Public pools have to be cleaned at night, when few staff are about. Our dealers' customers run 25 m and 50 m pools and diving pits. They need a tethered cleaning robot that works over the floor by itself, brushes it, filters out the dirt and returns the water to the pool. One attendant puts it in, hauls it out and empties it. Dealers repair it with ordinary tools, so wearing parts must be replaceable.

It lives in chlorinated water up to 35 °C and stands in the sun between shifts. It crosses changes of slope and raised drain grates, and bumps into walls. It plugs into our existing deck supply; pool rules limit equipment in the water to 30 V DC. A pull on the cable must never reach its electrical connection.

We mould, machine and assemble in house. Regular suppliers provide castings, forgings, sheet metal, extrusions, rubber, foam, tooling, electronics, motors and transmission parts.

| Need | Target or limit |
|---|---|
| Volume | 2,000 a year |
| Works cost | €1,600, for a list price near €7,500 |
| 50 × 25 m floor | within 5 h |
| Water filtered | 34 m³/h |
| Dirt held back | 60 µm and larger |
| Water depth | 0.5 to 5 m |
| Size on the floor, without cable | 720 wide × 700 long × 450 mm high |
| Dry mass | 27 kg at most |
| Raised grates | 10 mm |
| Carrying load on one hand hold | 240 N |
| Hauling out, still full of water | 450 N |
| Supply | 29 V DC, 280 W, through 43 m of cable |
| Electrical parts | IP68 |
| Filter removal | no tools, within 1 min |

---

**1. What the night's work asks for**

Lanes 0.5 m apart make 50 runs of 50 m, or 2,500 m. At 12 m/min that takes 208 min, which leaves over an hour for turns. So I need 12 m/min and rollers wider than 0.5 m.

Three loads size the structure: 240 N on the front hold, 450 N on the hauling gear, and 0.5 bar of water at 5 m.

**2. Let the hull flood, and keep one dry box**

A sealed hull of about 0.59 × 0.60 × 0.30 m displaces 106 l and would float 24 kg easily. So the hull floods through its vents, and drains through four flaps in its floor. Only a box of 300 × 128 × 128 mm stays dry.

The two gear motors lie in it end to end, with the pump motor standing between them and the control board below. Water pressure pushes the box's cover on to its seal.

Two foam floats of 0.225 l sit high on the deck to keep the robot upright. I estimate 4 kg of weight under water, still to be tested.

**3. Put the pump inside the filter**

A pump below the filter would lift the filter's floor from 171 mm to above the impeller's hub at 246 mm. The robot would grow from 390 to about 465 mm, over the limit. So the filter is a ring, and the pump's shroud rises through its centre.

Water enters two floor slots of 128 × 29 mm. It passes a 400 µm mesh and a bought 50 µm pleated cartridge, then leaves by two outlets in the lid. At 34 m³/h and 0.06 bar the water takes 57 W. The motor gives 0.44 N m at 2,800 rpm, or 129 W, so the pump needs 44 % efficiency.

**4. Two drive motors, not four or more**

A gear motor of the same size for each of four wheels adds two units of about 1.8 kg. That makes 27.6 kg, over the limit. Smaller ones would still add two shaft seals under water, and so would separate brush motors. Instead, one toothed track on each side drives both its wheels.

- The 20-tooth pulley turns at 60 rpm and the 46-tooth wheels at 26 rpm. One wheel turn moves the track 460 mm, which gives 12 m/min.
- A belt running straight from wheel to wheel would barely touch the pulley. Two rollers press it down and give 119° of wrap, or 6.6 teeth.
- The rollers turn on eccentric posts, which set the tension.
- A bought T10 polyurethane belt with a guide rib serves as the track. It saves a track mould, and dealers can replace it.

**5. Brushes that follow the floor**

The wheels drive the brushes through gears of 48, 27 and 18 teeth. A roller of 43 mm radius then sweeps at 313 mm/s against 200 mm/s of travel, so it scrubs instead of merely rolling.

A single roller across the robot would tie the left wheels to the right ones and prevent steering. It is therefore split, and its halves turn freely on a centre pin. Together they cover 537 mm. The next lane covers the strips under the arms.

Each half hangs on an arm that swings 15° each way about the wheel's axle. The roller can rise 31 mm or drop 29 mm. One arm housing fits all four corners, which saves moulds.

| Drive, per side | Value |
|---|---|
| Torque at the wheels, rated / peak | 6 / 12 N m |
| Two half rollers, 0.7 N m each (estimate) × 48/18 | 3.7 N m |
| Left for driving: 2.3 N m / 73 mm | 31 N |
| Belt pull at rated torque: 2.6 N m / 31.8 mm | 82 N |

Both sides leave 62 N for driving. That exceeds the estimated 39 N of weight under water, so the tracks should slip before the motors stall. The pulley runs in two polymer bearings with glass balls, which need no dry housing. A waisted hexagon pin joins it to the motor and can lean, so small misalignments do not load the shaft seal.

**6. Materials for chlorine and sun**

- **ASA** for the chassis, shell, panels, lid and arms: it withstands sunlight and takes ribs and bosses.
- **PP** for bumpers, grips and filter parts, which must give or resist chemicals; glass-filled PP for the dry box and impeller.
- **Acetal** for wheels and gears, which run wet in plain bores. Chlorine can attack it, so a soak test at 35 °C must show its life, or these parts need another plastic.
- **316 stainless steel** for axles, shafts and motor flanges. One side of each flange touches the motor and the other the water, so it carries heat out far better than plastic would.

At 2,000 a year, moulds suit the cost aim. If a shell mould costs €60,000, that is €6 a piece over five years. Formed sheet would need its screw wells and hinge parts added by hand.

**7. Hands, cords and cable**

The front hold is a pocket in the bumper, with two 43 mm finger windows. It is bolted to a gusseted tab on the chassis. Its walls bend under the 240 N. At 3 mm they would see an estimated 21 MPa, and a jerked lift could break them when they are hot from the sun. So they are 5 mm thick, which brings the stress to 21 × (3 / 5)² = 7.6 MPa.

For hauling out, two cords run from a handle on the cable to towers on the chassis. They are shorter than the cable beside them, so the plug carries no pull as long as the handle's clamp does not slip along the cable. If it slips, the cable's strain relief in the rear grip must keep the pull off the plug. Both are still to be tested at 450 N. Each tower must take the full 450 N. Around a 12 mm knot, the 3.4 mm plate sees 450 / (π × 12 × 3.4) = 3.5 MPa in shear.

The cable has 2.5 mm² power cores. Over 43 m they have 0.6 Ω, so at 9.5 A about 23 V reaches the motors. Their nominal voltage is 24 V. The cable plugs into the box and can be changed alone.

**8. Making**

- Injection moulding: body, box, arms, wheels, gears, pump and filter parts, brushes.
- Rubber moulding: corner guards, drain flaps and sump flaps.
- Die cutting: intake flaps and the filter's foam pad.
- Foam moulding: hull floats and cable float.
- Bar and extrusions, cut, drilled or turned: axles, shafts, pins, roller cores.
- Investment casting, then turning: motor flanges.
- Wire, coiled or bent: latch spring and the filter's handle.
- Circuit board, by an electronics supplier: control board.
- Bought: motors, belts, bearings, seals, cartridge, mesh, cable, connectors and screws.

**9. Assembly and service**

1. Fit the motors with their seals and flanges to the box. Add the board, close the box and test it for leaks. Add impeller and shroud.
2. Fit drain flaps, intake ducts and axles to the chassis, then screw in the motor unit.
3. Fit drive pins, pulleys, wheels and tracks; posts and rollers go in last and tighten the tracks.
4. Slide on the finished arms with their rollers.
5. Thread the knotted cords up through the towers. Fit bumpers, rear grip, cable and floats. Then fit the side panels, which hold the outer pulley bearings and the posts' tips.
6. Lower in the filter, then screw down the shell with its lid.
7. Fit the cable's float and handle, and tie the cords.

For daily service, press the latch, open the lid and lift the filter by its wire handle.

**10. Check against the brief**

| Target | Verdict |
|---|---|
| Floor within 5 h | to be tested; 208 min plus turns |
| 34 m³/h | to be tested |
| 60 µm | to be tested; the cartridge is rated at 50 µm, but the seals around it are unproven |
| 0.5 to 5 m, IP68 | to be tested; shaft seals are rated for 1.5 bar, but the box's walls and cover still need a stress sum at 0.5 bar |
| Size | met: 651 × 634 × about 390 mm against 720 × 700 × 450 mm, with the rear arms at their upper stop |
| 27 kg | met: 24 kg |
| 10 mm grates | to be tested; 12 mm of clearance under the arms, the lowest hard parts outside the tracks |
| 240 N on the front hold | to be tested; estimated 7.6 MPa in the PP, or 15 MPa in a lift jerked to twice the load. The PP yields near 30 MPa and at much less when hot from the sun. Before release the hold must be tested with such a lift in that heat; until then nobody should carry the robot by it |
| 450 N hauling | to be tested; 3.5 MPa in shear at the knot, and the tower also bends, by a stress that has yet to be worked out |
| 29 V, 280 W | to be tested; steady running takes an estimated 9.5 A × 29 V = 276 W. Left to themselves, the drives could peak at 16 A, or 464 W, and the cable would leave them only about 19 V. So the control board holds all three together to 280 / 29 = 9.6 A, slowing the pump when the tracks need more; filtering dips meanwhile |
| Filter within 1 min | no tools: met; time to be tested |
| €1,600 at 2,000 a year | not costed; parts, moulds and labour must be priced before moulds are ordered. The bought belt, moulded body and shared arm housing serve it |
| Wall bumps, changes of slope | to be tested |
| Repair with ordinary tools | met: screws, pins or press fits hold belts, brushes, gears, bearings and shaft seals; the filter's foam pad is glued to a plate that unscrews |

Weak spots that stay open:

- Air caught under the lid may cut the weight under water to about 2.9 kg until it escapes. If a dive shows that grip suffers, the lid needs a vent at the highest point on each side of its water duct, whose walls part these pockets from the outlets.
- The centre of buoyancy lies only about 13 mm above the centre of mass, by estimate. Should the robot fail to right itself in water, the floats must grow or move up.
- The motor unit comes out only after the shell, filter, side panels, tension rollers, pulleys and drive pins. Dealers must be asked whether that suits them.
- The gears run unsealed, so grit will wear them. An endurance run with grit must give their life; if it is too short, the arms need seals.

design.py (build123d, millimetres) builds the pieces and their assembly, and ends with product, the parts list, where each made piece names the folder of its shop programs. Its other words: bodies: what moves as one, the first standing still; joins: how the copies of a body hold; joints: a tree, each at 0 in the pose drawn; stops: copies that meet at the end of a range; loops: pins that close a linkage; couples: gears, screws, belts and cables; rolls: how it runs on the floor; springs: their two ends; cables: drawn only; order: each copy with the way it comes from, and how far; show: about six seconds of the product at work; along: threaded on before the wire is fixed; slings: cloth or cord fast to two bodies; limbs: a latch, tab or flap that bends as part of its piece; yearly: how many are made in a year; spec: the ratings, loads, sizes and flows of such a product; drives: what moves each axis. Part 1 of 3:

FILE: design.py
import math
from bisect import bisect
from functools import cache

from build123d import *


WALL, SHELL_WALL, DRAFT, SEAM = 3.4, 3.9, 0.75, 0.5
X, Y, Z = Vector(1, 0, 0), Vector(0, 1, 0), Vector(0, 0, 1)
SIDES = (-1, 1)
QUARTERS = [(sx, sy) for sy in SIDES for sx in SIDES]
PRESS, SLIP, KNURL = 0.08, 0.05, 0.1  # on the diameter: a bearing's turning ring on its turned journal, its still ring in a moulded seat, a pin's knurl
PILOT = {2.9: 2.3, 3.5: 2.8, 4.2: 3.3, 4.8: 3.8}  # core holes for thread-forming screws

# Skin. Each row steers one station round the body, from under the nose over the top to under the tail:
# (y, z) in the valley, on the shoulder and at the flat side, and the x at which the shoulder starts to rise.
HALF_WIDTH, CREST_X, SHOULDER_RISE, WAIST_Z = 296, 216, 62, 220
SKIN = [
    (-150, 141, -150, 141, -150, 153, 110), (-200, 143, -200, 143, -200, 155, 110), (-250, 145, -250, 145, -238, 157, 110),
    (-290, 147, -290, 147, -262, 159, 110), (-306, 152, -306, 152, -271, 165, 110), (-309, 172, -309, 172, -274, 178, 110),
    (-308, 197, -308, 197, -273, 195, 110), (-301, 219, -305, 222, -268, 212, 110), (-279, 243, -294, 252, -258, 230, 112),
    (-256, 271, -273, 283, -240, 250, 116), (-230, 293, -238, 309, -210, 268, 124), (-190, 312, -194, 327, -172, 281, 133),
    (-135, 326, -138, 339, -125, 290, 140), (-65, 333, -65, 345, -60, 295, 145), (20, 337, 20, 347, 20, 297, 146),
    (110, 339, 110, 346, 105, 299, 144), (190, 339, 190, 343, 185, 301, 140), (250, 338, 250, 340, 240, 303, 136),
    (288, 336, 288, 337, 270, 304, 134), (304, 326, 304, 326, 280, 298, 134), (310, 300, 310, 300, 284, 286, 134),
    (307, 268, 307, 268, 281, 268, 134), (290, 234, 290, 234, 268, 243, 134), (262, 203, 262, 203, 245, 215, 134),
    (235, 178, 235, 178, 220, 190, 134), (208, 153, 208, 153, 195, 165, 134)]
# Hump of the lid, by y: terrace height and half width, crown height, half width of its top and width of its flank.
HUMP = [(-290, 0, 84, 0, 0, 110), (-228, 0, 88, 0, 0, 110), (-208, 5, 92, 3, 0, 110), (-170, 14, 98, 7, 0, 115),
        (-113, 22, 106, 9, 4, 115), (-50, 26, 110, 15, 12, 100), (20, 25, 110, 20, 24, 70), (80, 20, 106, 29, 30, 52),
        (120, 11, 98, 25, 34, 44), (156, 3, 88, 16, 30, 40), (186, 0, 84, 0, 28, 40), (290, 0, 84, 0, 28, 40)]
TERRACE_FLANK = 40
LID_PLAN = [(130, -221, 14), (166, -150, 150), (166, 110, 300), (146, 208, 14)]  # half of the outline: x, y, corner radius
SIDE_SEAM = [(275, 279), (205, 268), (120, 256), (55, 241), (-6, 226), (-42, 231), (-80, 240), (-125, 236), (-172, 222), (-242, 195)]
NOSE_EDGE = [(-219, 120, 0), (-220, 182, 26), (-278, 219, 60), (-360, 219, 0)]  # where the front bumper ends
TAIL_EDGE = [(277, 370, 0), (275, 279, 0), (263, 262, 12), (259, 205, 0), (258, 150, 0)]
TONGUE = [(150, 219, 0), (107, 219, 24), (95, 284.5, 26)]  # the bumper's frame round the grip: x, z, radius
TONGUE_BACK, CHIN_BACK = -232, -234
VENTS = [(177, -266, 9), (184, -234, 20), (190, -192, 26), (192, 150, 30), (190, 196, 30),
         (252, -235, 20), (252, -192, 26), (250, 150, 30), (250, 196, 30)]  # x, y, length
VENT_WIDTH, WELL = 3, 12
SHELL_SCREWS = [(255, -270), (255, 245)]
POCKET_HALF, POCKET_Z, POCKET_BACK, POCKET_SCREW = 76, (226, 270), -229, (64, 252)
POCKET_EXTRA = 2  # thickens the pocket's 3 mm walls inward, as they carry the robot
FINGER_X, FINGER_Y, FINGER_Z = (13, 56), -248, 266  # two windows in the pocket's roof, through which the fingers hook behind its brow
GUSSET, GUSSET_TOP = 3, 284  # a gusset on each side of a window ties the brow to the pocket's roof
NOTCH_HALF, NOTCH_Z, GUARD_LEVEL, GUARD_THICK, GUARD_CORNER, GUARD_END = 80, 164, 165, 12, (307, -322), -283
GUARD_STUDS, STUD_D = [(248, -302.6), (272, -297.6)], 5.6  # x, and y of the bead behind the wall
TAIL_VENTS, TAIL_VENT_SIZE, TAIL_VENT_PITCH = [(325, 5), (318, 6), (311, 5)], (13, 3), 21  # z and count of each row
PANEL_FACE = [(287, 30), (296.3, 200), (294.6, 290)]  # x, z
PANEL_EDGE = [(285, 300, 8), (275, 228, 8), (226, 168, 45), (112, 153, 50), (80, 104, 60), (62, 31, 9),
              (-62, 31, 9), (-80, 112, 60), (-122, 163, 52), (-265, 141, 8), (-265, 300, 8)]
PANEL_BACK, PANEL_SEAT = 272, 242
PANEL_SCREWS = [(192, 230), (-42, 209), (-196, 191), (49, 90), (-34, 53)]
HINGE_Y, HINGE_Z, HINGE_X, HINGE_PIN, HINGE_GAP, TAB_HALF, TAB_FRONT, PIN = -228, 285.8, 96, 3, 3, 10, -236, 4
HINGE_LENGTH, HINGE_KNURL, THROAT = 35, 8.2, 0.4  # the shell's knuckles are open below, and that much narrower there
BRIDGE_TOP = HINGE_Z + 4.8
OUTLETS = [(-113, 360, 20), (121, 374, -21)]  # y, z, lean
OUTLET_R, OUTLET_BORE, OUTLET_CONE = 41.5, 35, 26
LATCH_Y, LATCH_Z, LATCH_HALF, LATCH_TURN = 215, 352, 36, 14
HOOK_TIP, HOOK_DROP = (4.8, 6.4), 27  # behind and under the latch's pin: the tip passes behind the shell's bar, which meets only the ramp
STAY_X, STAY_Y, STAY_Z, STAY_D, STAY_EYE, STAY_RIB, STAY_LOOP = (148, 168.5), -95, 322, 3, 4.5, 3, 6  # cords that hold the open lid
LID_OPEN = 96
SPRING_Y, SPRING_Z, SPRING_D, SPRING_WIRE, SPRING_FITTED, SPRING_FREE = 198, 340, 8, 0.7, 10, 14
GRIP_HALF, GRIP_Y, GRIP_TOP, GRIP_POCKET, GRIP_FLOOR = 84, (217.5, 275), 338.2, (52, 268), 300
GATE_Y, GATE_D = 212.8, 5.5  # the dimple that is left where the shell's sprue is drilled off
GRIP_SCREW, CORD_EYE, EYE_D, EYE_DEPTH, GRIP_SEAT = (70, 238), (70, 261), 12, 12, 329.5
RELIEF_Y, RELIEF_NECK, LEAD_D = 249, 18, 9  # the tether's strain relief in the grip's floor, and the lead that runs on from it
LID_BACK, CATCH_Y, CATCH_TOP = LID_PLAN[-1][1], GRIP_Y[0] - SEAM, 338.8
CATCH_RIB, CATCH_RIB_Z = 3, (296, 345)
DUCT_HALF, DUCT_LENGTH, PLATE_R, PLATE_Z, PLATE_THICK, PLATE_SCREW, PLATE_BOSS_Z = 58, 168, 149, 315, 2.6, (98, 58), 336
PLATE_HOLE, PAD_THICK, PAD_SQUEEZE = 46, 8, 2.5  # a foam pad under the plate seals on basket, cartridge and shroud
LIP_Z = PLATE_Z - PAD_THICK + PAD_SQUEEZE

# Chassis
TUB_HALF, TUB_BOTTOM, BULGE_HALF, BULGE = 206, 18, 84, [(23, 209), (84, 224), (252, 226)]  # z, y
DECK_Z, DECK_HALF, DECK_Y, DECK_SLOPE, DECK_SEAT = 240, 268, (-279, 272), 1, 260
APRON_X, APRON_Y = POCKET_HALF + 4, -260  # the deck runs on along the tub's front wall up to the grip pocket, and takes the grip's pull
GRIP_TAB_HALF, GRIP_TAB_TOP, KNEE_FOOT = APRON_X + WALL, POCKET_SCREW[1] + 10, 205
NOSE_SCREW, TAIL_SCREWS = (236, 208), [(130, 268), (215, 268)]  # x, z
TOWER_HALF, TOWER_FOOT, TOWER_TOP = 11.2, 165, GRIP_TOP - WALL - EYE_DEPTH  # two towers on the tub's rear wall take the pull of the handle's cords
GRILLE_COUNT, GRILLE_PITCH, GRILLE_Z, DUCT_SCREW, CLIP_WINDOW = 13, 10, (64, 77), (21, 90), (45, 85)
INTAKE_HALF, INTAKE_Y, INTAKE_TOP, INTAKE_WALL, FLAP_THICK, FLAP_SCREWS = 64, (165, 194), 112, 2.6, 1.5, (-45, 0, 45)
INTAKE_SKIRT, INTAKE_NOSE, INTAKE_TAPER, DOWNPIPE_Z = 7, 1.8, (100, 110), 96.5  # the duct's tapered nose steers the filter's downpipe on to its skirt
FLAP_SCREW_Y, FLAP_HOLE = 3 - INTAKE_Y[1], 3
DRAIN, DRAIN_D, FLOAT_X, FLOAT_PEGS, FLOAT_Z, FLOAT_SEAT = (135, 125), 46, 242, (-100, 100), 245, 267
HULL_FLOAT = (34, 240, 30)  # the floats right the robot and leave it heavy enough to grip
FLOOR = TUB_BOTTOM + WALL
JOIST_Y, JOIST_TOP, JOIST_HALF, JOIST_THICK = 100.5, 56, (193, 110), (2.6, 1.9)  # two ribs across the floor carry the motor unit; at the root, and at the top

# Tracks and arms. Their pieces are drawn along Z, outward from the track's inner edge.
TRACK_X, TRACK_WIDTH, TRACK_PITCH, TRACK_TOOTH, PITCH_LINE = 218, 38, 10, 2.5, 0.92  # T10 timing belt; PITCH_LINE: the depth of its cords
GUIDE, GUIDE_PLAY = (6, 3.2, 4), (0.6, 2.6)  # the belt's K6 guide: width at root and tip, height; its play in a wheel and in a pulley
AXLE_Y, AXLE_Z, AXLE_D, WHEEL_TEETH, WHEEL_BORE, WHEEL_LEAD, WHEEL_PLAY = 150, 76, 12, 46, 12.2, 0.6, 0.5
PULLEY_Z, PULLEY_TEETH, TENSION, TENSION_R = 118, 20, (62, 140), 30
POST_D, POST_THROW, POST_FOOT, POST_NOTCHES, POST_TIP, POST_Z = 22, 2.5, (29, 32), 24, 15.4, (-9.6, -1.6, 40.4, 68)  # eccentric posts that tighten the track
WHEEL_R, PULLEY_R = (teeth * TRACK_PITCH / 2 / math.pi - PITCH_LINE for teeth in (WHEEL_TEETH, PULLEY_TEETH))
TRACK_BACK, TRACK_MIDDLE, POST_Y = AXLE_Z - WHEEL_R, TRACK_WIDTH / 2, TENSION[0] + POST_THROW
PULLEY_BEARING, PULLEY_SEATS, PULLEY_FLOAT = (17, 21.2, 30, 7), (-9.5, 40), 1.2  # bearing 6903; the outer one floats in the panel
MODULE, SUN_TEETH, IDLER_TEETH, PINION_TEETH, GEAR_Z, GEAR_FACE = 2, 48, 27, 18, 59, 8
IDLER_AT = MODULE * (SUN_TEETH + IDLER_TEETH) / 2
ARM_LENGTH = IDLER_AT + MODULE * (IDLER_TEETH + PINION_TEETH) / 2
ARM_R, NOSE_R, ARM_Z, ARM_WALL, ARM_DROOP, ARM_SWING = 64, 30, (54, 78), 3, 16, 15
LUG_R, LUG_ANGLES, COVER_SCREW, AXLE_END = 74, (24, 40), (52, 36), 72.7
ARM_RING = (29, 0.6)  # the shallow ring round the axle's screw
AXLE_CHAMFER, AXLE_THREAD, SHAFT_THREAD = 0.6, [(6, 14), (5, 18)], [(5, 13), (4.2, 16)]  # diameter and depth, tapped and drilled
HEX, JOURNAL, CORE_FLATS, CORE_BORE, CROSS_HOLE, CENTRE_PIN = 10, 18, 46, 11.7, 4.1, (11.5, 87.4, 1)
ROLLER_R, FLANGE_R, FLANGE_THICK, SLEEVE_WALL = 43, 26, 2.5, 2.6
FLANGE_PORTS, FLANGE_PORT, FLANGE_PORT_R = 6, 8, 15  # notches through which the hollow cores flood and drain: count, width, and where their round ends centre
ROLLER_LENGTH, STARTS, SPIRAL_LEAD, SPIRAL_THICK, FIN_R, FIN_THICK = 267, 8, 178, (3.4, 2.8), 42.4, (2.4, 1.4)  # thick at the root, and at the tip
ROLLER_START = 1.4 - TRACK_X
ROLLER_END, CROSS_PIN_Z, SHAFT_START = ROLLER_START + ROLLER_LENGTH, ROLLER_START + 98, 44 - TRACK_X
BRUSH_R, BRUSH_Z, BRUSH_WIDTH, BRUSH_HUB, BRUSH_FINS = 42.5, 79.4, 28, 15.6, 24
SHAFT_END, WIDE_WASHER = BRUSH_Z + BRUSH_HUB - 0.3, (5.3, 15, 1.2)

# Motor unit
BOX_HALF, BOX_Z, BOX_WALL, BOX_RIM, BOX_RIBS = (150, 64), (40, 168), 4, (165, 79), (-120, -88, -56, 56, 88, 120)
BOX_SCREWS = [(x, y) for x in (-140, -70, 0, 70, 140) for y in (-72.5, 72.5)]
BOX_BOLTS = [(sx * 158, sy * 24) for sx, sy in QUARTERS]
BOX_FOOT, COVER_Z, LAND, PORT_D, PORT_SCREW = (105, 88), 35.6, 12, 80, 37
SOCKET_X, SOCKET_Y, SOCKET_BOSS, GASKET, PLUG_LENGTH, SACHET, SACHET_X = 35, 70.5, 28, (20, 26, 1.5), 44, (26, 70, 12), -120
MOTOR_SIDE, MOTOR_PILOT, MOTOR_SCREW, MOTOR_FACE, FLANGE_PLATE = 57, 38.1, 23.57, -5, 4.4  # NEMA 23
SPIGOT_D, SPIGOT_CHAMFER, PILOT_BORE, MOTOR_THREAD = PORT_D - 0.1, 0.6, MOTOR_PILOT + 0.04, [(4, 9), (3.3, 11.5)]  # diameter and depth, tapped and drilled
SEAL_D, SEAL_Z, SEAL_WIDTH, SEAL_THROAT, FLANGE_RING = 26, -3, 7, 19, (80, 2)
DRIVE_PIN, PIN_HEADS, PIN_WAIST, PIN_CHAMFER = (164, 227.5), (7, 14), 8.5, 1  # short hexagon heads on a waist, so that the pin can lean
BOARD_HALF, BOARD_Z, BOARD_SCREWS = (100, 50), 48, [(x, y) for x in (-94, -24, 24, 94) for y in (-44, 44)]
BOARD_THICK, PLUG_PITCH, PLUG_Y, SUPPLY_PLUG = 1.6, 48, 42, (78, 35)
DATA_PLUG = (63, 43)
IMPELLER_R, IMPELLER_Z, IMPELLER_HUB, BLADE_SPAN, BLADE_PITCH, BLADE_THICK = 46, 222, 24, 50, 53, (6.5, 2.4)  # thick at the root, and at the tip
SHROUD_R, SHROUD_SEAT, SHROUD_SCREW, GUARD_Z, GUARD_RINGS = 48, (60, 92), 72, (298, 305.4), (6.6, 17, 27.5, 38)
SUMP_Y, SUMP_SLOT = 71, (5, 26, 10)  # slots that empty the filter when the robot is lifted out: from x, to x, width

# Filter, under the lid
CHAMBER_R, CHAMBER_Z, CHAMBER_HOLE, CHAMBER_WALL, THROAT_Z = 146, (171, 303), 82, 2.6, (250, 292)
COVER_EARS, RIM_SPAN = [(82, 152), (82, 190)], 52
BAIL_R, BAIL_WIRE, BAIL_BEND, BAIL_END, BAIL_ANGLE = 160, 4, 6, 147, 45
BAIL_Z = THROAT_Z[1] + CHAMBER_WALL + BAIL_WIRE / 2
CAGE_R, CAGE_STEP, CAGE_TOP, HOOPS, CAGE_RIBS = 107, 2.2, 283, 5, 24
BASKET_Z = CHAMBER_Z[0] + CHAMBER_WALL

# Tether
TETHER_D, FLOAT_SIZE, FLOAT_AT, FLOAT_YAW, FLOAT_DIP = 16, (84, 138), (-8, 535, 519), 16, 14
TETHER_BENDS = [(24, 272, 408), (28, 352, 483), (20, 420, 524)]
HANDLE_HALF, HANDLE_BAR, HANDLE_THICK, HANDLE_AT, CLAMP_SIZE, CLAMP_SCREW = (48, 84), 19, 18, (-10, 664, 491), (74, 32, 14), 24
CLAMP_BORE = 0.85 * TETHER_D


def polar(r, angle):
    return r * math.cos(math.radians(angle)), r * math.sin(math.radians(angle))


def slope(angle):
    return math.tan(math.radians(angle))


def across(x, way=1):
    """A plane across the robot at x, on which sketches are drawn in (y, z)."""
    return Plane((x, 0, 0), Y, X * way)


def peg(d, length, at=(0, 0, 0), way=Z, draft=DRAFT):
    """A round pin of diameter d at its root, which narrows by the draft."""
    plane = Plane(Vector(at), z_dir=way)
    return Solid.make_cone(d / 2, d / 2 - length * slope(draft), length, plane) if draft else Solid.make_cylinder(d / 2, length, plane)


def rod(d, length, at=(0, 0, 0), way=Z):
    return peg(d, length, at, way, 0)


def facing(at, way):
    return Location(Plane(Vector(at), z_dir=way))


def socket_hole(d, depth, mouth, way=Z, draft=0.55, lead=0.8):
    """A hole with a lead-in."""
    return turned((0, 0), (d / 2 + lead, 0), (d / 2, lead), (d / 2 - (depth - lead) * slope(draft), depth), (0, depth)).moved(facing(mouth, way))


def pilot(screw, depth, mouth, way=Z):
    """The cored hole for a thread-forming screw."""
    return peg(PILOT[screw] + 0.1, depth, mouth, way, 0.55)


def brick(x0, x1, y0, y1, z0, z1):
    return Solid.make_box(abs(x1 - x0), abs(y1 - y0), abs(z1 - z0), Plane((min(x0, x1), min(y0, y1), min(z0, z1))))


def turned(*profile):
    """The body that a profile of (radius, z) sweeps about Z."""
    return Solid.revolve(Face(Wire.make_polygon([(r, 0, z) for r, z in profile])), 360, Axis.Z)


def contour(corners, inset=0.0, z=0.0):
    """A closed outline through corners (u, v) or (u, v, radius), moved inward by inset."""
    points = [Vector(c[0], c[1], z) for c in corners]
    hand = math.copysign(1, sum(a.cross(b).Z for a, b in zip(points, points[1:] + points[:1])))
    arcs = []
    for k, corner in enumerate(corners):
        before, after = (points[k] - points[k - 1]).normalized(), (points[(k + 1) % len(points)] - points[k]).normalized()
        tip = points[k] + (Z.cross(before) + Z.cross(after)) * (hand * inset / (1 + before.dot(after)))
        turn = math.atan2(before.cross(after).Z, before.dot(after))
        radius = max(corner[2] - inset * hand * math.copysign(1, turn), 0.3) if corner[2:] and corner[2] else 0
        leg = radius * math.tan(abs(turn) / 2)
        middle = tip + (after - before).normalized() * radius * (1 / math.cos(turn / 2) - 1) if radius else None
        arcs.append((tip - before * leg, middle, tip + after * leg))
    edges = []
    for (start, middle, end), following in zip(arcs, arcs[1:] + arcs[:1]):
        if middle is not None:
            edges.append(Edge.make_three_point_arc(start, middle, end))
        if (following[0] - end).length > 1e-6:
            edges.append(Edge.make_line(end, following[0]))
    return Wire(edges)


def drafted(corners, start, end, draft=DRAFT, inset=0.0, on=Plane.XY):
    """An outline carried from one level of a plane to another, narrowing by the draft."""
    if not draft:
        return Solid.extrude(Face(contour(corners, inset, start)), Z * (end - start)).transform_shape(on.reverse_transform)
    ends = [contour(corners, inset, start), contour(corners, inset + abs(end - start) * slope(draft), end)]
    return Solid.make_loft(ends, ruled=True).transform_shape(on.reverse_transform)


def oblong(u0, u1, v0, v1, r=0):
    return [(u0, v0, r), (u1, v0, r), (u1, v1, r), (u0, v1, r)]


def centred(half_u, half_v, r=0):
    return oblong(-half_u, half_u, -half_v, half_v, r)


def both_sides(half):
    return [*half, *[(-u, *rest) for u, *rest in half[::-1]]]


def regular(sides, flats, turn=0):
    return [polar(flats / 2 / math.cos(math.pi / sides), turn + 360 * (k + 0.5) / sides) for k in range(sides)]


def spoke(r0, r1, thick, z0, z1, angle=0):
    """A radial rib that is thickest at z0."""
    return drafted(oblong(r0, r1, -thick / 2, thick / 2), z0, z1, 0.55).rotate(Axis.Z, angle)


def sector(r0, r1, first, last, z0, z1, draft=DRAFT, inset=0.0):
    """A piece of a ring between two angles."""
    def level(z):
        by = inset + abs(z - z0) * slope(draft)
        arcs = [[(*polar(r, a), z) for a in (first + math.degrees(by / r), (first + last) / 2, last - math.degrees(by / r))] for r in (r0 + by, r1 - by)]
        return Wire([Edge.make_three_point_arc(*arcs[0]), Edge.make_line(arcs[0][2], arcs[1][2]), Edge.make_three_point_arc(*arcs[1][::-1]), Edge.make_line(arcs[1][0], arcs[0][0])])

    return Solid.make_loft([level(z0), level(z1)], ruled=True) if draft else Solid.extrude(Face(level(z0)), Z * (z1 - z0))


def around(count, first=0):
    return [first + 360 * k / count for k in range(count)]


def ease(t):
    t = min(max(t, 0), 1)
    return t * t * (3 - 2 * t)


def station(t):
    """The skin's row at t, on the cubic B-spline that the rows steer."""
    k = min(max(int(t), 1), len(SKIN) - 3)
    f = t - k
    weights = ((1 - f) ** 3, 3 * f ** 3 - 6 * f * f + 4, -3 * f ** 3 + 3 * f * f + 3 * f + 1, f ** 3)
    return [sum(w * row[i] for w, row in zip(weights, SKIN[k - 1:k + 3])) / 6 for i in range(7)]


def hump_row(y):
    """The hump's row at y, on curves that never overshoot the rows."""
    k = min(max(bisect([row[0] for row in HUMP], y) - 1, 0), len(HUMP) - 2)
    a, b = HUMP[k], HUMP[k + 1]
    span, t = b[0] - a[0], (y - a[0]) / (b[0] - a[0])

    def rate(j, i):
        if j in (0, len(HUMP) - 1):
            return 0
        p, q = ((HUMP[n + 1][i] - HUMP[n][i]) / (HUMP[n + 1][0] - HUMP[n][0]) for n in (j - 1, j))
        return 2 * p * q / (p + q) if p * q > 0 else 0

    return [a[i] + (b[i] - a[i]) * ease(t) + span * t * (1 - t) * ((1 - t) * rate(k, i) - t * rate(k + 1, i)) for i in range(1, 6)]


def skin_point(s, t, nose=0, humped=False):
    """s runs across: x as far as the crest, then 100 more round the edge. nose: -1 or 1 tapers that end for a bumper's draft."""
    vy, vz, sy, sz, cy, cz, foot = station(t)
    f = max(abs(s) - CREST_X, 0) / 100
    x = min(abs(s), CREST_X) + (HALF_WIDTH - CREST_X) * (1.25 * f * (1 - f) ** 3 + 5.4 * f * f * (1 - f) ** 2 + 4 * f ** 3 * (1 - f) + f ** 4)
    down, rise = 1.6 * f ** 3 * (1 - f) + f ** 4, ease((x - foot) / SHOULDER_RISE)
    y, z = (v + (top - v) * rise + (side - top) * down for v, top, side in ((vy, sy, cy), (vz, sz, cz)))
    lean = 1 - ((z - WAIST_Z) * slope(1.2) + (nose * y - WAIST_Z) * slope(1) * abs(nose)) / HALF_WIDTH
    if humped:
        terrace, edge, crown, top, flank = hump_row(y)
        z += terrace * ease((edge + TERRACE_FLANK - x) / TERRACE_FLANK) + crown * ease((top + flank - x) / flank)
    return Vector(math.copysign(x * lean, s), y, z)


def under_skin(s, t, depth, **how):
    step = 1e-4
    along, over = skin_point(s, t + step, **how) - skin_point(s, t - step, **how), skin_point(s + step, t, **how) - skin_point(s - step, t, **how)
    return skin_point(s, t, **how) - over.cross(along).normalized() * depth


@cache
def skin(depth=0.0, nose=0):
    """The whole body, that far under its surface."""
    first, last = {0: (1, 23), -1: (1, 13), 1: (14, 24)}[nose]
    steps = [first + k / 2 for k in range(2 * (last - first) + 1)]
    half = [*range(0, CREST_X, 12), *range(CREST_X, CREST_X + 101, 10)]
    sections = []
    for s in [-s for s in half[:0:-1]] + half:
        points = [under_skin(s, t, depth, nose=nose) for t in steps]
        sections.append(Wire([Edge.make_spline(points, parameters=steps), Edge.make_line(points[-1], points[0])]))
    return Solid.make_loft(sections)


@cache
def hump(depth=0.0):
    """The lid's surface, that far under it, as the top of a block."""
    steps = [9 + k / 4 for k in range(12)] + [12 + k / 8 for k in range(41)]
    sections = []
    for s in range(-180, 181, 6):
        points = [under_skin(s, t, depth, humped=True) for t in steps]
        if abs(s) == 180:
            points = [Vector(s, point.Y, point.Z) for point in points]
        feet = [points[-1], *[Vector(s, y, WAIST_Z + depth) for y in (points[-1].Y, points[0].Y)], points[0]]
        sections.append(Wire([Edge.make_spline(points, parameters=steps), *map(Edge.make_line, feet, feet[1:])]))
    return Solid.make_loft(sections)


FRONT = Plane((0, 0, 0), X, -Y)  # sketches in (x, z), carried toward the nose


def right_through(corners, inset=0.0):
    return drafted(corners, -330, 330, 0, inset, across(0))


def nose_room(grow=0.0):
    """What the front bumper takes of the body."""
    band = right_through([*NOSE_EDGE, (-360, 120)], -grow)
    return band.fuse(drafted(both_sides([(150, 200), *TONGUE]), -TONGUE_BACK, 350, 0, -grow, FRONT))


def tail_room(grow=0.0):
    return right_through([*TAIL_EDGE, (340, 150), (340, 370)], -grow)


def below_seam(lift=0.0):
    """What lies under the seam between the shell and the side panels."""
    line = [Vector(-340, y, z + lift) for y, z in SIDE_SEAM]
    rest = [line[-1], Vector(-340, -345, 180), Vector(-340, -345, 0), Vector(-340, 335, 0), Vector(-340, 335, 288), line[0]]
    return Solid.extrude(Face(Wire([Edge.make_spline(line), *map(Edge.make_line, rest, rest[1:])])), X * 680)


def lid_room(grow=0.0):
    """The lid's outline with its two hinge tabs. The shell's opening has a wider gap along the hinge."""
    plan = [(x, y - HINGE_GAP * (y < 0 < grow), r) for x, y, r in LID_PLAN]
    front = plan[0][1]
    tab = [(HINGE_X - TAB_HALF, front), (HINGE_X - TAB_HALF, TAB_FRONT), (HINGE_X + TAB_HALF, TAB_FRONT), (HINGE_X + TAB_HALF, front)]
    return drafted(both_sides(tab + plan), 268, 420, 0, -grow)


def hinge_lug(x0, x1):
    return drafted(oblong(*sorted((x0, x1)), HINGE_Y - 3.6, HINGE_Y + 3.3), HINGE_Z + 12, HINGE_Z - 3.6)


def hinge_bridge(side):
    """It ties a pair of the shell's knuckles together behind the lid's tab."""
    half, root, bar = TAB_HALF + 1.2, HINGE_Y + 2.6, HINGE_Y + 6
    outline = both_sides([(half, bar), (half, root), (half + WALL, root), (half + WALL, bar + WALL)])
    return drafted(outline, BRIDGE_TOP, HINGE_Z - 3.6).moved(Location((side * HINGE_X, 0)))


def stay_rib(side, x):
    """The rib to whose eye a stay cord is tied."""
    return drafted(oblong(-STAY_RIB / 2, STAY_RIB / 2, STAY_Y - 30, STAY_Y + 30), STAY_Z - 8, 360, -0.55).moved(Location((side * x, 0)))


def stay_eye(side, x, d=STAY_EYE, length=STAY_RIB + 2):
    return rod(d, length, (side * x - length / 2, STAY_Y, STAY_Z), X)


def open_eye(d, length, y, z, x):
    """A hole along X with a throat that opens downward, so that the mould's core leaves it."""
    r, neck = d / 2, (d - THROAT) / 2
    drop = math.sqrt(r * r - neck * neck)
    rest = [(y - neck, z - drop), (y - neck, z - drop - 0.4), (y - neck - 0.8, z - 9), (y + neck + 0.8, z - 9), (y + neck, z - drop - 0.4), (y + neck, z - drop)]
    rest = [Vector(x - length / 2, *point) for point in rest]
    return Solid.extrude(Face(Wire([Edge.make_three_point_arc(rest[-1], (x - length / 2, y, z + r), rest[0]), *map(Edge.make_line, rest, rest[1:])])), X * length)


def outlet_plane(y, z, lean):
    return Plane((0, y, z), X, (0, -math.sin(math.radians(lean)), math.cos(math.radians(lean))))


def outlet_seat(y, z, lean):
    return turned((0, -9), (OUTLET_R - 9 * slope(OUTLET_CONE), -9), (OUTLET_R + 9 * slope(OUTLET_CONE), 9), (0, 9)).moved(Location(outlet_plane(y, z, lean)))


def screw_well(x, y, top, foot=DECK_SEAT):
    """The tube that takes a screw down to its boss, and the room in it."""
    seat = foot + 3
    return peg(WELL + 4.4, top - foot, (x, y, foot), draft=-0.55), peg(WELL - 1, top + 9 - seat, (x, y, seat), draft=-0.55).fuse(rod(5.4, 9, (x, y, foot - 3)))


def shell_wells():
    return [screw_well(side * x, y, 350) for x, y in SHELL_SCREWS for side in SIDES]


def catch_rib():
    """It carries the pull of the latch from the bar behind the lid to the shell's rear screws."""
    (x, y), knee, front = SHELL_SCREWS[1], GRIP_HALF + 20, LID_BACK + SEAM + 0.3
    half = [(knee, front), (x, y - CATCH_RIB / 2), (x, y + CATCH_RIB / 2), (knee, front + CATCH_RIB)]
    return drafted(both_sides(half), CATCH_RIB_Z[1], CATCH_RIB_Z[0], 0.55)


def make_shell():
    tubes = [tube for tube, _ in shell_wells()]
    with BuildPart() as inside:
        add(skin(SHELL_WALL))
        add(tubes, mode=Mode.SUBTRACT)
        add([hinge_lug(sx * HINGE_X + way * (TAB_HALF + 0.7), sx * HINGE_X + way * (TAB_HALF + 7)) for sx, way in QUARTERS], mode=Mode.SUBTRACT)
        add(catch_rib(), mode=Mode.SUBTRACT)
        add([stay_rib(side, STAY_X[1]) for side in SIDES], mode=Mode.SUBTRACT)
    with BuildPart() as shell:
        add(skin())
        add([below_seam().cut(*tubes), nose_room(SEAM), tail_room(SEAM)], mode=Mode.SUBTRACT)
        add(inside.part, mode=Mode.SUBTRACT)
        add(lid_room(SEAM).fuse(brick(-GRIP_HALF - SEAM, GRIP_HALF + SEAM, CATCH_Y, 290, 320, 360)), mode=Mode.SUBTRACT)
        add([hinge_bridge(side) for side in SIDES])
        add([room for _, room in shell_wells()], mode=Mode.SUBTRACT)
        with BuildSketch(Plane.XY.offset(DECK_SEAT)):
            for x, y, length in VENTS:
                with Locations((x, y), (-x, y)):
                    SlotOverall(length, VENT_WIDTH, rotation=90)
        extrude(amount=100, mode=Mode.SUBTRACT)
        add([open_eye(HINGE_PIN + 0.2, HINGE_LENGTH + 1, HINGE_Y, HINGE_Z, side * HINGE_X) for side in SIDES], mode=Mode.SUBTRACT)
        add([stay_eye(side, STAY_X[1]) for side in SIDES], mode=Mode.SUBTRACT)
        add(turned((0, 0), (GATE_D / 2, 0.3 * GATE_D), (GATE_D / 2, 5), (0, 5)).moved(Location((0, GATE_Y, CATCH_TOP - 0.3 * GATE_D))), mode=Mode.SUBTRACT)
    return shell.part


def make_lid():
    duct = centred(DUCT_HALF, DUCT_LENGTH, DUCT_HALF - 4)
    foot = PLATE_Z + PLATE_THICK
    with BuildPart() as inside:
        add(hump(WALL))
        add(drafted(duct, foot, 400, -0.55).cut(drafted(duct, foot, 400, 0.55, 2)), mode=Mode.SUBTRACT)
        add([hinge_lug(side * HINGE_X + way * (TAB_HALF - 4.5), side * HINGE_X + way * (TAB_HALF - 0.3)) for side, way in QUARTERS], mode=Mode.SUBTRACT)
        add([stay_rib(side, STAY_X[0]) for side in SIDES], mode=Mode.SUBTRACT)
        for sx, sy in QUARTERS:
            at = (sx * PLATE_SCREW[0], sy * PLATE_SCREW[1], PLATE_BOSS_Z)
            add(peg(8.4, 50, at, draft=-DRAFT).cut(pilot(4.2, 22, at)), mode=Mode.SUBTRACT)
    with BuildPart() as lid:
        add(hump())
        add(lid_room(), mode=Mode.INTERSECT)
        add(inside.part, mode=Mode.SUBTRACT)
        add([outlet_seat(*outlet) for outlet in OUTLETS], mode=Mode.SUBTRACT)
        # Tab and cheeks for the latch, the seat of its spring and its stops
        cheek = LATCH_HALF + 0.5
        add(drafted(oblong(-cheek - 4.4, cheek + 4.4, LID_BACK - 3, LID_BACK - 0.5), CATCH_TOP + 1, CATCH_TOP - 2))
        add(drafted(oblong(-cheek - 4.4, cheek + 4.4, LID_BACK - 3, CATCH_Y, 1), CATCH_TOP, CATCH_TOP + 3))
        for side in SIDES:
            add(drafted([(side * x, y) for x, y, _ in oblong(cheek, cheek + 4.2, LATCH_Y - 9, LATCH_Y + 6)], CATCH_TOP + 0.6, LATCH_Z + 4.5))
            add(drafted([(side * x, y) for x, y, _ in oblong(cheek + 0.3, cheek + 3.3, LATCH_Y - 32, LID_BACK - 1)], CATCH_TOP - 1.5, LATCH_Z + 1))
        add([rod(SPRING_D + 2, 3, (0, SPRING_Y, SPRING_Z - 3)), peg(SPRING_D - 2.4, 3, (0, SPRING_Y, SPRING_Z)), *[peg(4, 6, (side * 24, LATCH_Y - 25.7, SPRING_Z - 3)) for side in SIDES]])
        add([rod(HINGE_PIN, 2 * TAB_HALF, (side * HINGE_X - TAB_HALF, HINGE_Y, HINGE_Z), X) for side in SIDES], mode=Mode.SUBTRACT)
        add([rod(PIN, 100, (-50, LATCH_Y, LATCH_Z), X), *[stay_eye(side, STAY_X[0]) for side in SIDES]], mode=Mode.SUBTRACT)
    return lid.part


def make_stay_cord():
    """A sling with a loop through each eye. It hangs under the shut lid, and is taut when the lid stands open."""
    half = (STAY_X[1] - STAY_X[0]) / 2
    taut = math.hypot(2 * math.hypot(STAY_Y - HINGE_Y, STAY_Z - HINGE_Z) * math.sin(math.radians(LID_OPEN / 2)), 2 * half)
    knot, bight = -2 * STAY_LOOP, (math.pi * half - taut) / 2
    with BuildPart() as cord:
        with BuildLine(Plane.XZ) as path:
            leg = Line((-half, knot), (-half, bight))
            turn = JernArc(leg @ 1, leg % 1, half, 180)
            Line(turn @ 1, Vector(half, 0, knot))
        with BuildSketch(Plane(leg @ 0)):
            Circle(STAY_D / 2)
        sweep(path=path.line)
        for side in SIDES:
            add([Solid.make_torus(STAY_LOOP, STAY_D / 2, Plane((side * half, 0, -STAY_LOOP), z_dir=Y)), Solid.make_sphere(STAY_D, Plane((side * half, 0, knot - 1)))])
    return cord.part


def grip_pocket(grow=0.0):
    back = POCKET_BACK + grow
    return drafted(oblong(-POCKET_HALF, POCKET_HALF, *POCKET_Z, 8), -back, 330, -1, 0.8 - grow, FRONT)


def finger_windows(grow=0.0):
    return [drafted(oblong(*sorted(side * x for x in FINGER_X), FINGER_Z, GUSSET_TOP + 4, 2), -POCKET_BACK - 5, grow - FINGER_Y, 1, -grow, FRONT) for side in SIDES]


def brow_gussets():
    """The windows trim their flanks."""
    spans = [(FINGER_X[0] - GUSSET, FINGER_X[0] + 1), (FINGER_X[1] - 1, FINGER_X[1] + GUSSET)]
    return [drafted(oblong(*sorted(side * x for x in span), POCKET_Z[1] + 1, GUSSET_TOP), 2 - FINGER_Y, -POCKET_BACK - 3, 0.55, on=FRONT) for span in spans for side in SIDES]


def bumper_notch(grow=0.0):
    return drafted(oblong(-NOTCH_HALF, NOTCH_HALF, 120, NOTCH_Z, 5), 215, 330, -1, 1.4 - grow, FRONT)


def make_left_corner_guard():
    # A rubber lug that snaps into the bumper, whose mould could not let go of it
    x, y = GUARD_CORNER
    plan = [(x, y, 24), (HALF_WIDTH - 5, -236), (HALF_WIDTH - 30, -236), (HALF_WIDTH - 30, y + 30), (228, y + 20), (246, y + 3, 30)]
    levels = [(-GUARD_THICK / 2, 3), (-GUARD_THICK / 4, 0), (GUARD_THICK / 4, 0), (GUARD_THICK / 2, 3)]
    r = STUD_D / 2
    stud = turned((0, -8), (r, -8), (r, 0), (r + 0.8, 0), (r + 0.8, 0.8), (r - 1, 4.5), (0, 4.5))
    with BuildPart() as guard:
        add(Solid.make_loft([contour(plan, inset, GUARD_LEVEL + z) for z, inset in levels], ruled=True))
        add([skin(0, -1), brick(0, x, GUARD_END, 0, 0, WAIST_Z)], mode=Mode.SUBTRACT)
        add([stud.moved(Location(Plane((*at, GUARD_LEVEL), z_dir=Y))) for at in GUARD_STUDS])
    return guard.part


def make_right_corner_guard():
    with BuildPart() as guard:
        add(make_left_corner_guard())
        mirror(about=Plane.YZ, mode=Mode.REPLACE)
    return guard.part


def bumper_boss(x, z, face, way, depth):
    return peg(9.6, 50, (x, face, z), Y * way, -DRAFT).cut(pilot(4.8, depth, (x, face, z), Y * way))


def make_front_bumper():
    with BuildPart() as inside:
        add(skin(WALL, -1))
        add([grip_pocket(3).fuse(*brow_gussets()).cut(*finger_windows()), bumper_notch(3)], mode=Mode.SUBTRACT)
        add([bumper_boss(side * NOSE_SCREW[0], NOSE_SCREW[1], DECK_Y[0], -1, 22) for side in SIDES], mode=Mode.SUBTRACT)
    with BuildPart() as bumper:
        add(skin(0, -1))
        add(nose_room().fuse(grip_pocket(3), *brow_gussets()), mode=Mode.INTERSECT)
        add(inside.part, mode=Mode.SUBTRACT)
        add([grip_pocket(-POCKET_EXTRA), bumper_notch(), brick(-DECK_HALF, DECK_HALF, CHIN_BACK, -200, 120, NOTCH_Z + 9)], mode=Mode.SUBTRACT)
        add([rod(5.5, 9, (side * POCKET_SCREW[0], POCKET_BACK - 3, POCKET_SCREW[1]), Y) for side in SIDES], mode=Mode.SUBTRACT)
        add([peg(STUD_D + 0.2, 12, (side * x, y - 9, GUARD_LEVEL), Y) for x, y in GUARD_STUDS for side in SIDES], mode=Mode.SUBTRACT)
    return bumper.part


def make_rear_bumper():
    with BuildPart() as inside:
        add(skin(WALL, 1))
        add([bumper_boss(side * x, z, DECK_Y[1], 1, 28) for x, z in TAIL_SCREWS for side in SIDES], mode=Mode.SUBTRACT)
    with BuildPart() as bumper:
        add(skin(0, 1))
        add(tail_room(), mode=Mode.INTERSECT)
        add(inside.part, mode=Mode.SUBTRACT)
        with BuildSketch(FRONT.offset(-DECK_Y[1])):
            for z, count in TAIL_VENTS:
                with Locations((0, z)), GridLocations(TAIL_VENT_PITCH, 0, count, 1):
                    SlotOverall(*TAIL_VENT_SIZE)
        extrude(amount=-50, mode=Mode.SUBTRACT)
    return bumper.part


def panel_face(depth=0.0):
    """The side panel's crown, as a block that ends that far under it."""
    arc = [Vector(x - depth, -330, z) for x, z in PANEL_FACE]
    low, high = Vector(arc[0].X - 3.3, -330, 0), Vector(arc[2].X - 0.9, -330, 310)
    rest = [high, Vector(200, -330, 310), Vector(200, -330, 0), low]
    return Solid.extrude(Face(Wire([Edge.make_three_point_arc(low, arc[1], high), *map(Edge.make_line, rest, rest[1:])])), Y * 660)


def panel_tray(depth=0.0):
    with BuildPart() as tray:
        add(drafted(PANEL_EDGE, PANEL_BACK - depth, 302, 1, depth, across(0)))
        add(panel_face(depth), mode=Mode.INTERSECT)
        fillet(tray.faces().sort_by(Axis.X)[-1].edges(), 5 - depth)
    return tray.part


def arm_stop(end, top, inset=0.0):
    """The tab that an arm's lugs meet."""
    half = LUG_ANGLES[0] - ARM_SWING
    middle = ARM_DROOP if end < 0 else 180 - ARM_DROOP
    tab = sector(ARM_R + 1.5, 88, middle - half, middle + half, PANEL_BACK - inset, top, 1, inset)
    return tab.moved(Location(Plane((0, end * AXLE_Y, AXLE_Z), Y, X)))


def panel_well(y, z):
    return peg(WELL + 3.8, 60, (PANEL_SEAT, y, z), X, -DRAFT), peg(WELL - 1.4, 60, (PANEL_SEAT + 3, y, z), X, -DRAFT).fuse(rod(5.4, 9, (PANEL_SEAT - 3, y, z), X))


@cache
def make_left_panel():
    seat = TRACK_X + PULLEY_SEATS[1]
    with BuildPart() as posts:
        add([panel_well(y, z)[0] for y, z in PANEL_SCREWS])
        add(peg(35, 45, (seat, 0, PULLEY_Z), X, -0.55))
        add([socket_hole(PULLEY_BEARING[2] + SLIP, PULLEY_BEARING[3] + PULLEY_FLOAT, (seat, 0, PULLEY_Z), X, 0), peg(27.6, 45, (seat, 0, PULLEY_Z), X, 0.55)], mode=Mode.SUBTRACT)
        for end in SIDES:
            at = (TRACK_X + POST_Z[2] + 0.6, end * POST_Y, TENSION[1])
            add(peg(POST_TIP + 4.6, 45, at, X, -0.55))
            add([spoke(POST_TIP / 2, 22, 2.2, 40, 16, angle).moved(facing(at, X)) for angle in around(4, 45)])
            add(socket_hole(POST_TIP + 0.2, 45, at, X), mode=Mode.SUBTRACT)
        add(panel_face(1.5), mode=Mode.INTERSECT)
    with BuildPart() as panel:
        add(panel_tray())
        add([arm_stop(end, PANEL_BACK + 14) for end in SIDES])
        add(panel_tray(3), mode=Mode.SUBTRACT)
        add([arm_stop(end, PANEL_BACK + 11, 2.6) for end in SIDES], mode=Mode.SUBTRACT)
        add(below_seam(-SEAM), mode=Mode.INTERSECT)
        add([nose_room(SEAM), tail_room(SEAM)], mode=Mode.SUBTRACT)
        add(posts.part)
        add([panel_well(y, z)[1] for y, z in PANEL_SCREWS], mode=Mode.SUBTRACT)
    return panel.part


def make_right_panel():
    with BuildPart() as panel:
        add(make_left_panel())
        mirror(about=Plane.YZ, mode=Mode.REPLACE)
    return panel.part


def grip_tub(grow=0.0):
    half, back = GRIP_POCKET
    front = GRIP_Y[0] + (grow or -9)
    return drafted([(-half, front), (half, front), (half, back, 9), (-half, back, 9)], GRIP_TOP - (WALL if grow else -2), GRIP_FLOOR - grow, 1, -grow)


def make_rear_grip():
    wells = [screw_well(side * GRIP_SCREW[0], GRIP_SCREW[1], GRIP_TOP - 1, GRIP_SEAT) for side in SIDES]
    neck = RELIEF_NECK / 2 - 0.4
    with BuildPart() as grip:
        add(drafted(oblong(-GRIP_HALF, GRIP_HALF, *GRIP_Y, 2), GRIP_TOP - WALL, GRIP_TOP, 1))
        add([grip_tub(3), *[tube for tube, _ in wells], *[peg(EYE_D, EYE_DEPTH, (side * CORD_EYE[0], CORD_EYE[1], GRIP_TOP - WALL), -Z) for side in SIDES]])
        add([grip_tub(), *[room for _, room in wells]], mode=Mode.SUBTRACT)
        add([peg(5.8, 20, (side * CORD_EYE[0], CORD_EYE[1], GRIP_TOP), -Z, -DRAFT) for side in SIDES], mode=Mode.SUBTRACT)
        # The tether's strain relief snaps into a slot from the front
        add([rod(RELIEF_NECK + 0.2, 9, (0, RELIEF_Y, GRIP_FLOOR - 5)), drafted(both_sides([(neck + 4, GRIP_Y[0]), (neck, RELIEF_Y - 6), (neck, RELIEF_Y)]), GRIP_FLOOR - 5, GRIP_FLOOR + 4, 0)], mode=Mode.SUBTRACT)
    return grip.part

def make_latch():
    seat = [(SPRING_Y - LATCH_Y + side * (SPRING_D / 2 + u), v) for side in SIDES for u, v in ((0.3, -2), (0.5, -3.2), (1.9, -3.2), (2.1, -2))[::side]]
    profile = [(-31, -2, 1), *seat, (-4.4, -2), (-2.8, -4.7, 2), (2, -4.8), (2, -17.9), (-1.2, -17.9), (-1.2, -19.1), *[(y, -HOOK_DROP) for y in HOOK_TIP],
               (5.4, -16, 6), (5.4, 2.8, 4), (19.5, 11, 1.5), (17.6, 13.8, 1.5), (2.6, 5.2, 6), (-2.6, 4.8, 4), (-6.4, 1.8, 4), (-31, 1.4, 1.5)]
    with BuildPart() as latch:
        add([drafted(profile, 0, side * LATCH_HALF, 0.55, on=across(0)) for side in SIDES])
        add([peg(PIN + 0.15, LATCH_HALF, way=X * side, draft=-0.52) for side in SIDES], mode=Mode.SUBTRACT)
    return latch.part


def make_latch_spring():
    with BuildPart() as spring:
        with BuildSketch():
            Circle(SPRING_D / 2)
            Circle(SPRING_D / 2 - SPRING_WIRE, mode=Mode.SUBTRACT)
        extrude(amount=SPRING_FITTED)
    return spring.part


def make_outlet_ring():
    seat = OUTLET_R - 0.05
    with BuildPart() as ring:
        add(turned((OUTLET_BORE, -22), (OUTLET_BORE + 2.3, -22), (seat - 8 * slope(OUTLET_CONE), -8), (seat, 0), (seat - 0.1, 1), (OUTLET_BORE + 3, 1), (OUTLET_BORE + 0.2, -4)))
        fillet(ring.edges().filter_by(GeomType.CIRCLE).group_by(Axis.Z)[-1], 0.4)
    return ring.part


def make_duct_plate():
    with BuildPart() as plate:
        with BuildSketch(Plane.XY.offset(PLATE_Z)):
            Circle(PLATE_R)
            RectangleRounded(2 * DUCT_HALF + 6, 2 * DUCT_LENGTH + 6, DUCT_HALF)
            Circle(PLATE_HOLE, mode=Mode.SUBTRACT)
        extrude(amount=PLATE_THICK)
        for sx, sy in QUARTERS:
            x, y = sx * PLATE_SCREW[0], sy * PLATE_SCREW[1]
            add(peg(16, PLATE_BOSS_Z - PLATE_Z, (x, y, PLATE_Z)))
            add([peg(11, PLATE_BOSS_Z - PLATE_Z - PLATE_THICK, (x, y, PLATE_Z)), rod(4.6, 50, (x, y, PLATE_Z))], mode=Mode.SUBTRACT)
        add([spoke((DUCT_HALF + 3) / abs(polar(1, angle)[0]), CHAMBER_R - 6, 2, PLATE_Z + 1, PLATE_Z + 12, angle) for angle in (0, 55, 125, 180, 235, 305)])
    return plate.part


def make_filter_pad():
    with BuildPart() as pad:
        with BuildSketch():
            Circle(PLATE_R)
            Circle(PLATE_HOLE, mode=Mode.SUBTRACT)
        extrude(amount=PAD_THICK)
    return pad.part


def tub_plan(z, bulge):
    half = TUB_HALF + (z - TUB_BOTTOM) * slope(DRAFT)
    step = BULGE_HALF + (z - TUB_BOTTOM) * slope(1)
    side = [(step, -bulge, 4), (step + 9, -half, 4), (half, -half, 8), (half, half, 8), (step + 9, half, 4), (step, bulge, 4)]
    return both_sides(side)


def bulge_at(z):
    (z0, y0), (z1, y1) = BULGE[:2] if z <= BULGE[1][0] else BULGE[1:]
    return y0 + (y1 - y0) * (z - z0) / (z1 - z0)


def tub_body(depth=0.0, top=DECK_Z + 2.5):
    """The tub without deck and bosses, that far under its surface."""
    heel, knee = BULGE[0][0], BULGE[1][0]
    levels = [(TUB_BOTTOM + depth, heel, depth + 4), (heel + depth, heel, depth), (knee, knee, depth), (top, top, depth)]
    return Solid.make_loft([contour(tub_plan(like, bulge_at(like)), inset, z) for z, like, inset in levels], ruled=True)


def deck_cone(lift, drop):
    """A slab under the deck's surface, which rises outward for the draft of the slides."""
    z = [DECK_Z + lift + (r - TUB_HALF) * slope(DECK_SLOPE) for r in (150, 520)]
    return turned((150, z[0] - drop), (520, z[1] - drop), (520, z[1]), (150, z[0]))


def post_foot(grow, top, bottom):
    """The serrations by which a tension post is set."""
    return drafted([polar(POST_FOOT[1 - k % 2] / 2, angle) for k, angle in enumerate(around(2 * POST_NOTCHES))], top, bottom, 1, -grow)


def tower_rooms(side, grow=0.0):
    """The channel in a tower, under the deck and over it. It is open to the rear."""
    x, half = side * CORD_EYE[0], TOWER_HALF - 3.9
    rooms = [oblong(x - half, x + half, low, high, 1.5) for low, high in ((TOWER_FOOT - 9, DECK_Z + 3), (DECK_Z + 5, TOWER_TOP - WALL))]
    return [drafted(room, -DECK_Y[1] - 1, grow - BULGE[2][1], 0.55, -grow, FRONT) for room in rooms]


def tower(side):
    """A channel that stands on the tub's rear wall and runs on under the deck as two gussets."""
    x, back, wall = side * CORD_EYE[0], DECK_Y[1], BULGE[2][1]
    upper = drafted(oblong(x - TOWER_HALF, x + TOWER_HALF, wall - 4, back + 1), DECK_Z + 2, TOWER_TOP, 0.55) & brick(-99, 99, 0, back, 0, 400)
    lower = drafted(oblong(x - TOWER_HALF + 0.3, x + TOWER_HALF - 0.3, TOWER_FOOT, DECK_Z + 3), 2 - wall, -back, 0.55, on=FRONT)
    lower &= right_through([(wall - 3, TOWER_FOOT + 2), (back, DECK_Z - 4), (back, DECK_Z + 4), (wall - 3, DECK_Z + 4)])
    return upper.fuse(lower).cut(*tower_rooms(side))


def side_holes(side):
    """The holes that a side slide forms in the tub."""
    way, seat = X * -side, TRACK_X + PULLEY_SEATS[0]
    holes = [rod(AXLE_D, 22, (side * (TRACK_X + 1), end * AXLE_Y, AXLE_Z), way) for end in SIDES]
    depth = PULLEY_BEARING[3] - 0.5
    holes += [socket_hole(PULLEY_BEARING[2] + SLIP, depth, (side * (seat + depth), 0, PULLEY_Z), way, 0), peg(25, 9, (side * (seat + 1), 0, PULLEY_Z), way, 1)]
    holes += [post_foot(0.15, POST_Z[1] + 0.2, POST_Z[0] - 0.4).moved(Location(Plane((side * TRACK_X, end * POST_Y, TENSION[1]), Y, -way))) for end in SIDES]
    return holes + [pilot(4.8, PANEL_SEAT - TUB_HALF - z * slope(DRAFT) + 0.6, (side * PANEL_SEAT, y, z), way) for y, z in PANEL_SCREWS]


def end_holes(end):
    """The grille, windows and screw holes that the front or the rear slide forms."""
    on = FRONT if end < 0 else Plane((0, 0, 0), -X, Y)
    slots = [oblong(x - 2.2, x + 2.2, *GRILLE_Z) for x in [(k - GRILLE_COUNT // 2) * GRILLE_PITCH for k in range(GRILLE_COUNT)]]
    slots += [oblong(side * CLIP_WINDOW[0] - 8, side * CLIP_WINDOW[0] + 8, CLIP_WINDOW[1] - 3.5, CLIP_WINDOW[1] + 3.5) for side in SIDES]
    holes = [drafted(slot, 226, 214, 1, on=on) for slot in slots]
    holes += [drafted(oblong(side * x - 5, side * x + 5, 70, 78), 209, 202, 1, on=on) for x in (125, 180) for side in SIDES]
    holes += [rod(4.6, 8, (side * DUCT_SCREW[0], end * 226, DUCT_SCREW[1]), Y * -end) for side in SIDES]
    if end > 0:
        return holes + [rod(5.4, 7, (side * x, DECK_Y[1] + 1, z), -Y) for x, z in TAIL_SCREWS for side in SIDES]
    return holes + [rod(5.4, 7, (side * x, y, z), Y) for (x, z), y in ((NOSE_SCREW, DECK_Y[0] - 1), (POCKET_SCREW, POCKET_BACK + 2)) for side in SIDES]


def intake_mouth(grow=0.0):
    return [(x, y, r and r + grow) for x, y, r in oblong(-INTAKE_HALF - grow, INTAKE_HALF + grow, -INTAKE_Y[1] - grow, -INTAKE_Y[0] + grow, 5)]


def floor_holes():
    """The two intakes, and the spoked drains with a hole for each flap's stem."""
    drain = [sector(5, DRAIN_D / 2 + 1.6, angle, angle + 90, TUB_BOTTOM - 1, FLOOR + 1, 0, 1.6) for angle in around(4)] + [rod(5, 9, (0, 0, TUB_BOTTOM - 1))]
    mouths = [drafted(intake_mouth(), TUB_BOTTOM - 1, FLOOR + 1, 0).rotate(Axis.Z, angle) for angle in (0, 180)]
    return mouths + [hole.moved(Location((sx * DRAIN[0], sy * DRAIN[1]))) for hole in drain for sx, sy in QUARTERS]


def lip(side, ends):
    """A lip that hangs from the deck, between two ends (x, front, back, bottom)."""
    return Solid.make_loft([Wire.make_polygon([(side * x, y, z) for y, z, _ in oblong(y0, y1, bottom, DECK_Z + 3.8)]) for x, y0, y1, bottom in ends], ruled=True)


def joist(end):
    """It stops short of the walls, so that the floor drains past it."""
    levels = zip((FLOOR - 0.5, JOIST_TOP), JOIST_HALF, JOIST_THICK)
    return Solid.make_loft([contour(centred(half, thick / 2), 0, z) for z, half, thick in levels], ruled=True).moved(Location((0, end * JOIST_Y)))


def pocket_bay(grow=0.0):
    """The room that deck and tab leave for the front grip's pocket."""
    return drafted(oblong(-APRON_X, APRON_X, DECK_Z - 5, GRIP_TAB_TOP + 5), -POCKET_BACK - 3 - grow, 330, -1, -grow, FRONT)


def grip_tab():
    """The front grip is bolted to it. A gusset at each end ties it to the deck."""
    foot, back = DECK_Z + 2, POCKET_BACK + 6.6
    levels = [(foot, APRON_Y + 2, 0), (GRIP_TAB_TOP, POCKET_BACK + 1, (GRIP_TAB_TOP - foot) * slope(0.55))]
    return Solid.make_loft([contour(oblong(-GRIP_TAB_HALF, GRIP_TAB_HALF, toe, back), inset, z) for z, toe, inset in levels], ruled=True).cut(pocket_bay())


def grip_knee(side):
    """It carries a gusset of the tab on under the deck, into the tub's wall."""
    wall, top = bulge_at(KNEE_FOOT) - 1, DECK_Z + 2.5
    plate = drafted(oblong(*sorted((side * (APRON_X + 0.6), side * GRIP_TAB_HALF)), KNEE_FOOT - 2, top + 2), wall, -APRON_Y, on=FRONT)
    return plate & right_through([(-wall, KNEE_FOOT), (APRON_Y + 2, DECK_Z), (APRON_Y + 2, top), (-wall, top)])


def make_chassis():
    front, back = DECK_Y
    shelf = TUB_HALF - 4
    with BuildPart() as deck:
        add(deck_cone(WALL, WALL))
        add(drafted(both_sides([(APRON_X, APRON_Y), (shelf, front), (DECK_HALF, front, 10), (DECK_HALF, back, 6)]), DECK_Z - 5, DECK_Z + 12, 0), mode=Mode.INTERSECT)
        add(pocket_bay(), mode=Mode.SUBTRACT)
    posts, holes = [], [hole for way in SIDES for hole in side_holes(way) + end_holes(way)]
    for side in SIDES:
        out, wall = X * side, side * (TUB_HALF - 1)
        seat = turned((0, 0), (9.7, 0), (9.5, 11.4), (8.4, 13 - WHEEL_PLAY), (0, 13 - WHEEL_PLAY)).fuse(*[spoke(8, 26, 2.6, 0, 9.5, angle) for angle in around(6)])
        posts += [seat.moved(Location(Plane((wall, end * AXLE_Y, AXLE_Z), Y, out))) for end in SIDES]
        posts += [peg(POST_FOOT[1] + 5, TRACK_X + POST_Z[1] - abs(wall), (wall, end * POST_Y, TENSION[1]), out) for end in SIDES]
        posts += [peg(37, TRACK_X + PULLEY_SEATS[0] + PULLEY_BEARING[3] - abs(wall) - 0.5, (wall, 0, PULLEY_Z), out)]
        posts += [peg(10.2, PANEL_SEAT - abs(wall), (wall, y, z), out) for y, z in PANEL_SCREWS]
        # Lips for the bumpers, and bosses for shell, grip and floats
        posts += [lip(side, [(shelf, front, front + 4, NOSE_SCREW[1] - 12), (DECK_HALF - 12, front, front + 3.3, NOSE_SCREW[1] - 10)])]
        faces = [contour([(side * x, y) for x, y, _ in oblong(100 + run, 232 - run, back - thick, back)], 0, z) for z, thick, run in ((DECK_Z + 3, 4, 0), (280, 3.4, 4))]
        posts += [Solid.make_loft(faces, ruled=True)]
        for x, y in SHELL_SCREWS:
            posts += [peg(10.6, DECK_SEAT - DECK_Z - 3.2, (side * x, y, DECK_Z + 3.2))]
            holes += [pilot(4.8, 14.6, (side * x, y, DECK_SEAT), -Z)]
        screw, eye = ((side * x, y, TOWER_TOP) for x, y in (GRIP_SCREW, CORD_EYE))
        posts += [tower(side), peg(10.6, GRIP_SEAT - TOWER_TOP, screw), peg(EYE_D + 5.6, GRIP_SEAT - TOWER_TOP, eye)]
        holes += [pilot(4.8, 12, (*screw[:2], GRIP_SEAT), -Z), socket_hole(EYE_D + 0.1, GRIP_SEAT - TOWER_TOP, (*eye[:2], GRIP_SEAT), -Z, DRAFT), peg(6, WALL + 1, eye, -Z)]
        posts += [peg(9.8, FLOAT_SEAT - DECK_Z - 3, (side * FLOAT_X, y, DECK_Z + 3)) for y in FLOAT_PEGS]
        holes += [pilot(4.8, FLOAT_SEAT - DECK_Z - 3, (side * FLOAT_X, y, FLOAT_SEAT), -Z) for y in FLOAT_PEGS]
    feet = [(sx * BOX_FOOT[0], sy * BOX_FOOT[1], FLOOR) for sx, sy in QUARTERS]
    with BuildPart() as tub:
        add([tub_body(), deck.part, *posts])
        add(tub_body(WALL, DECK_Z + 9), mode=Mode.SUBTRACT)
        add([grip_tab(), *[grip_knee(side) for side in SIDES], *[joist(end) for end in SIDES], *[peg(10.6, COVER_Z - FLOOR, foot) for foot in feet]])
        add(holes + floor_holes() + [pilot(4.8, COVER_Z - FLOOR, (x, y, COVER_Z), -Z) for x, y, _ in feet], mode=Mode.SUBTRACT)
    return tub.part


def intake_boss(side):
    wall = bulge_at(DUCT_SCREW[1]) - WALL
    at, length = (side * DUCT_SCREW[0], -wall, DUCT_SCREW[1]), wall - INTAKE_Y[1] - INTAKE_SKIRT + 2
    return peg(8.4, length, at, Y, -DRAFT), pilot(4.2, length - 1.5, at, Y)
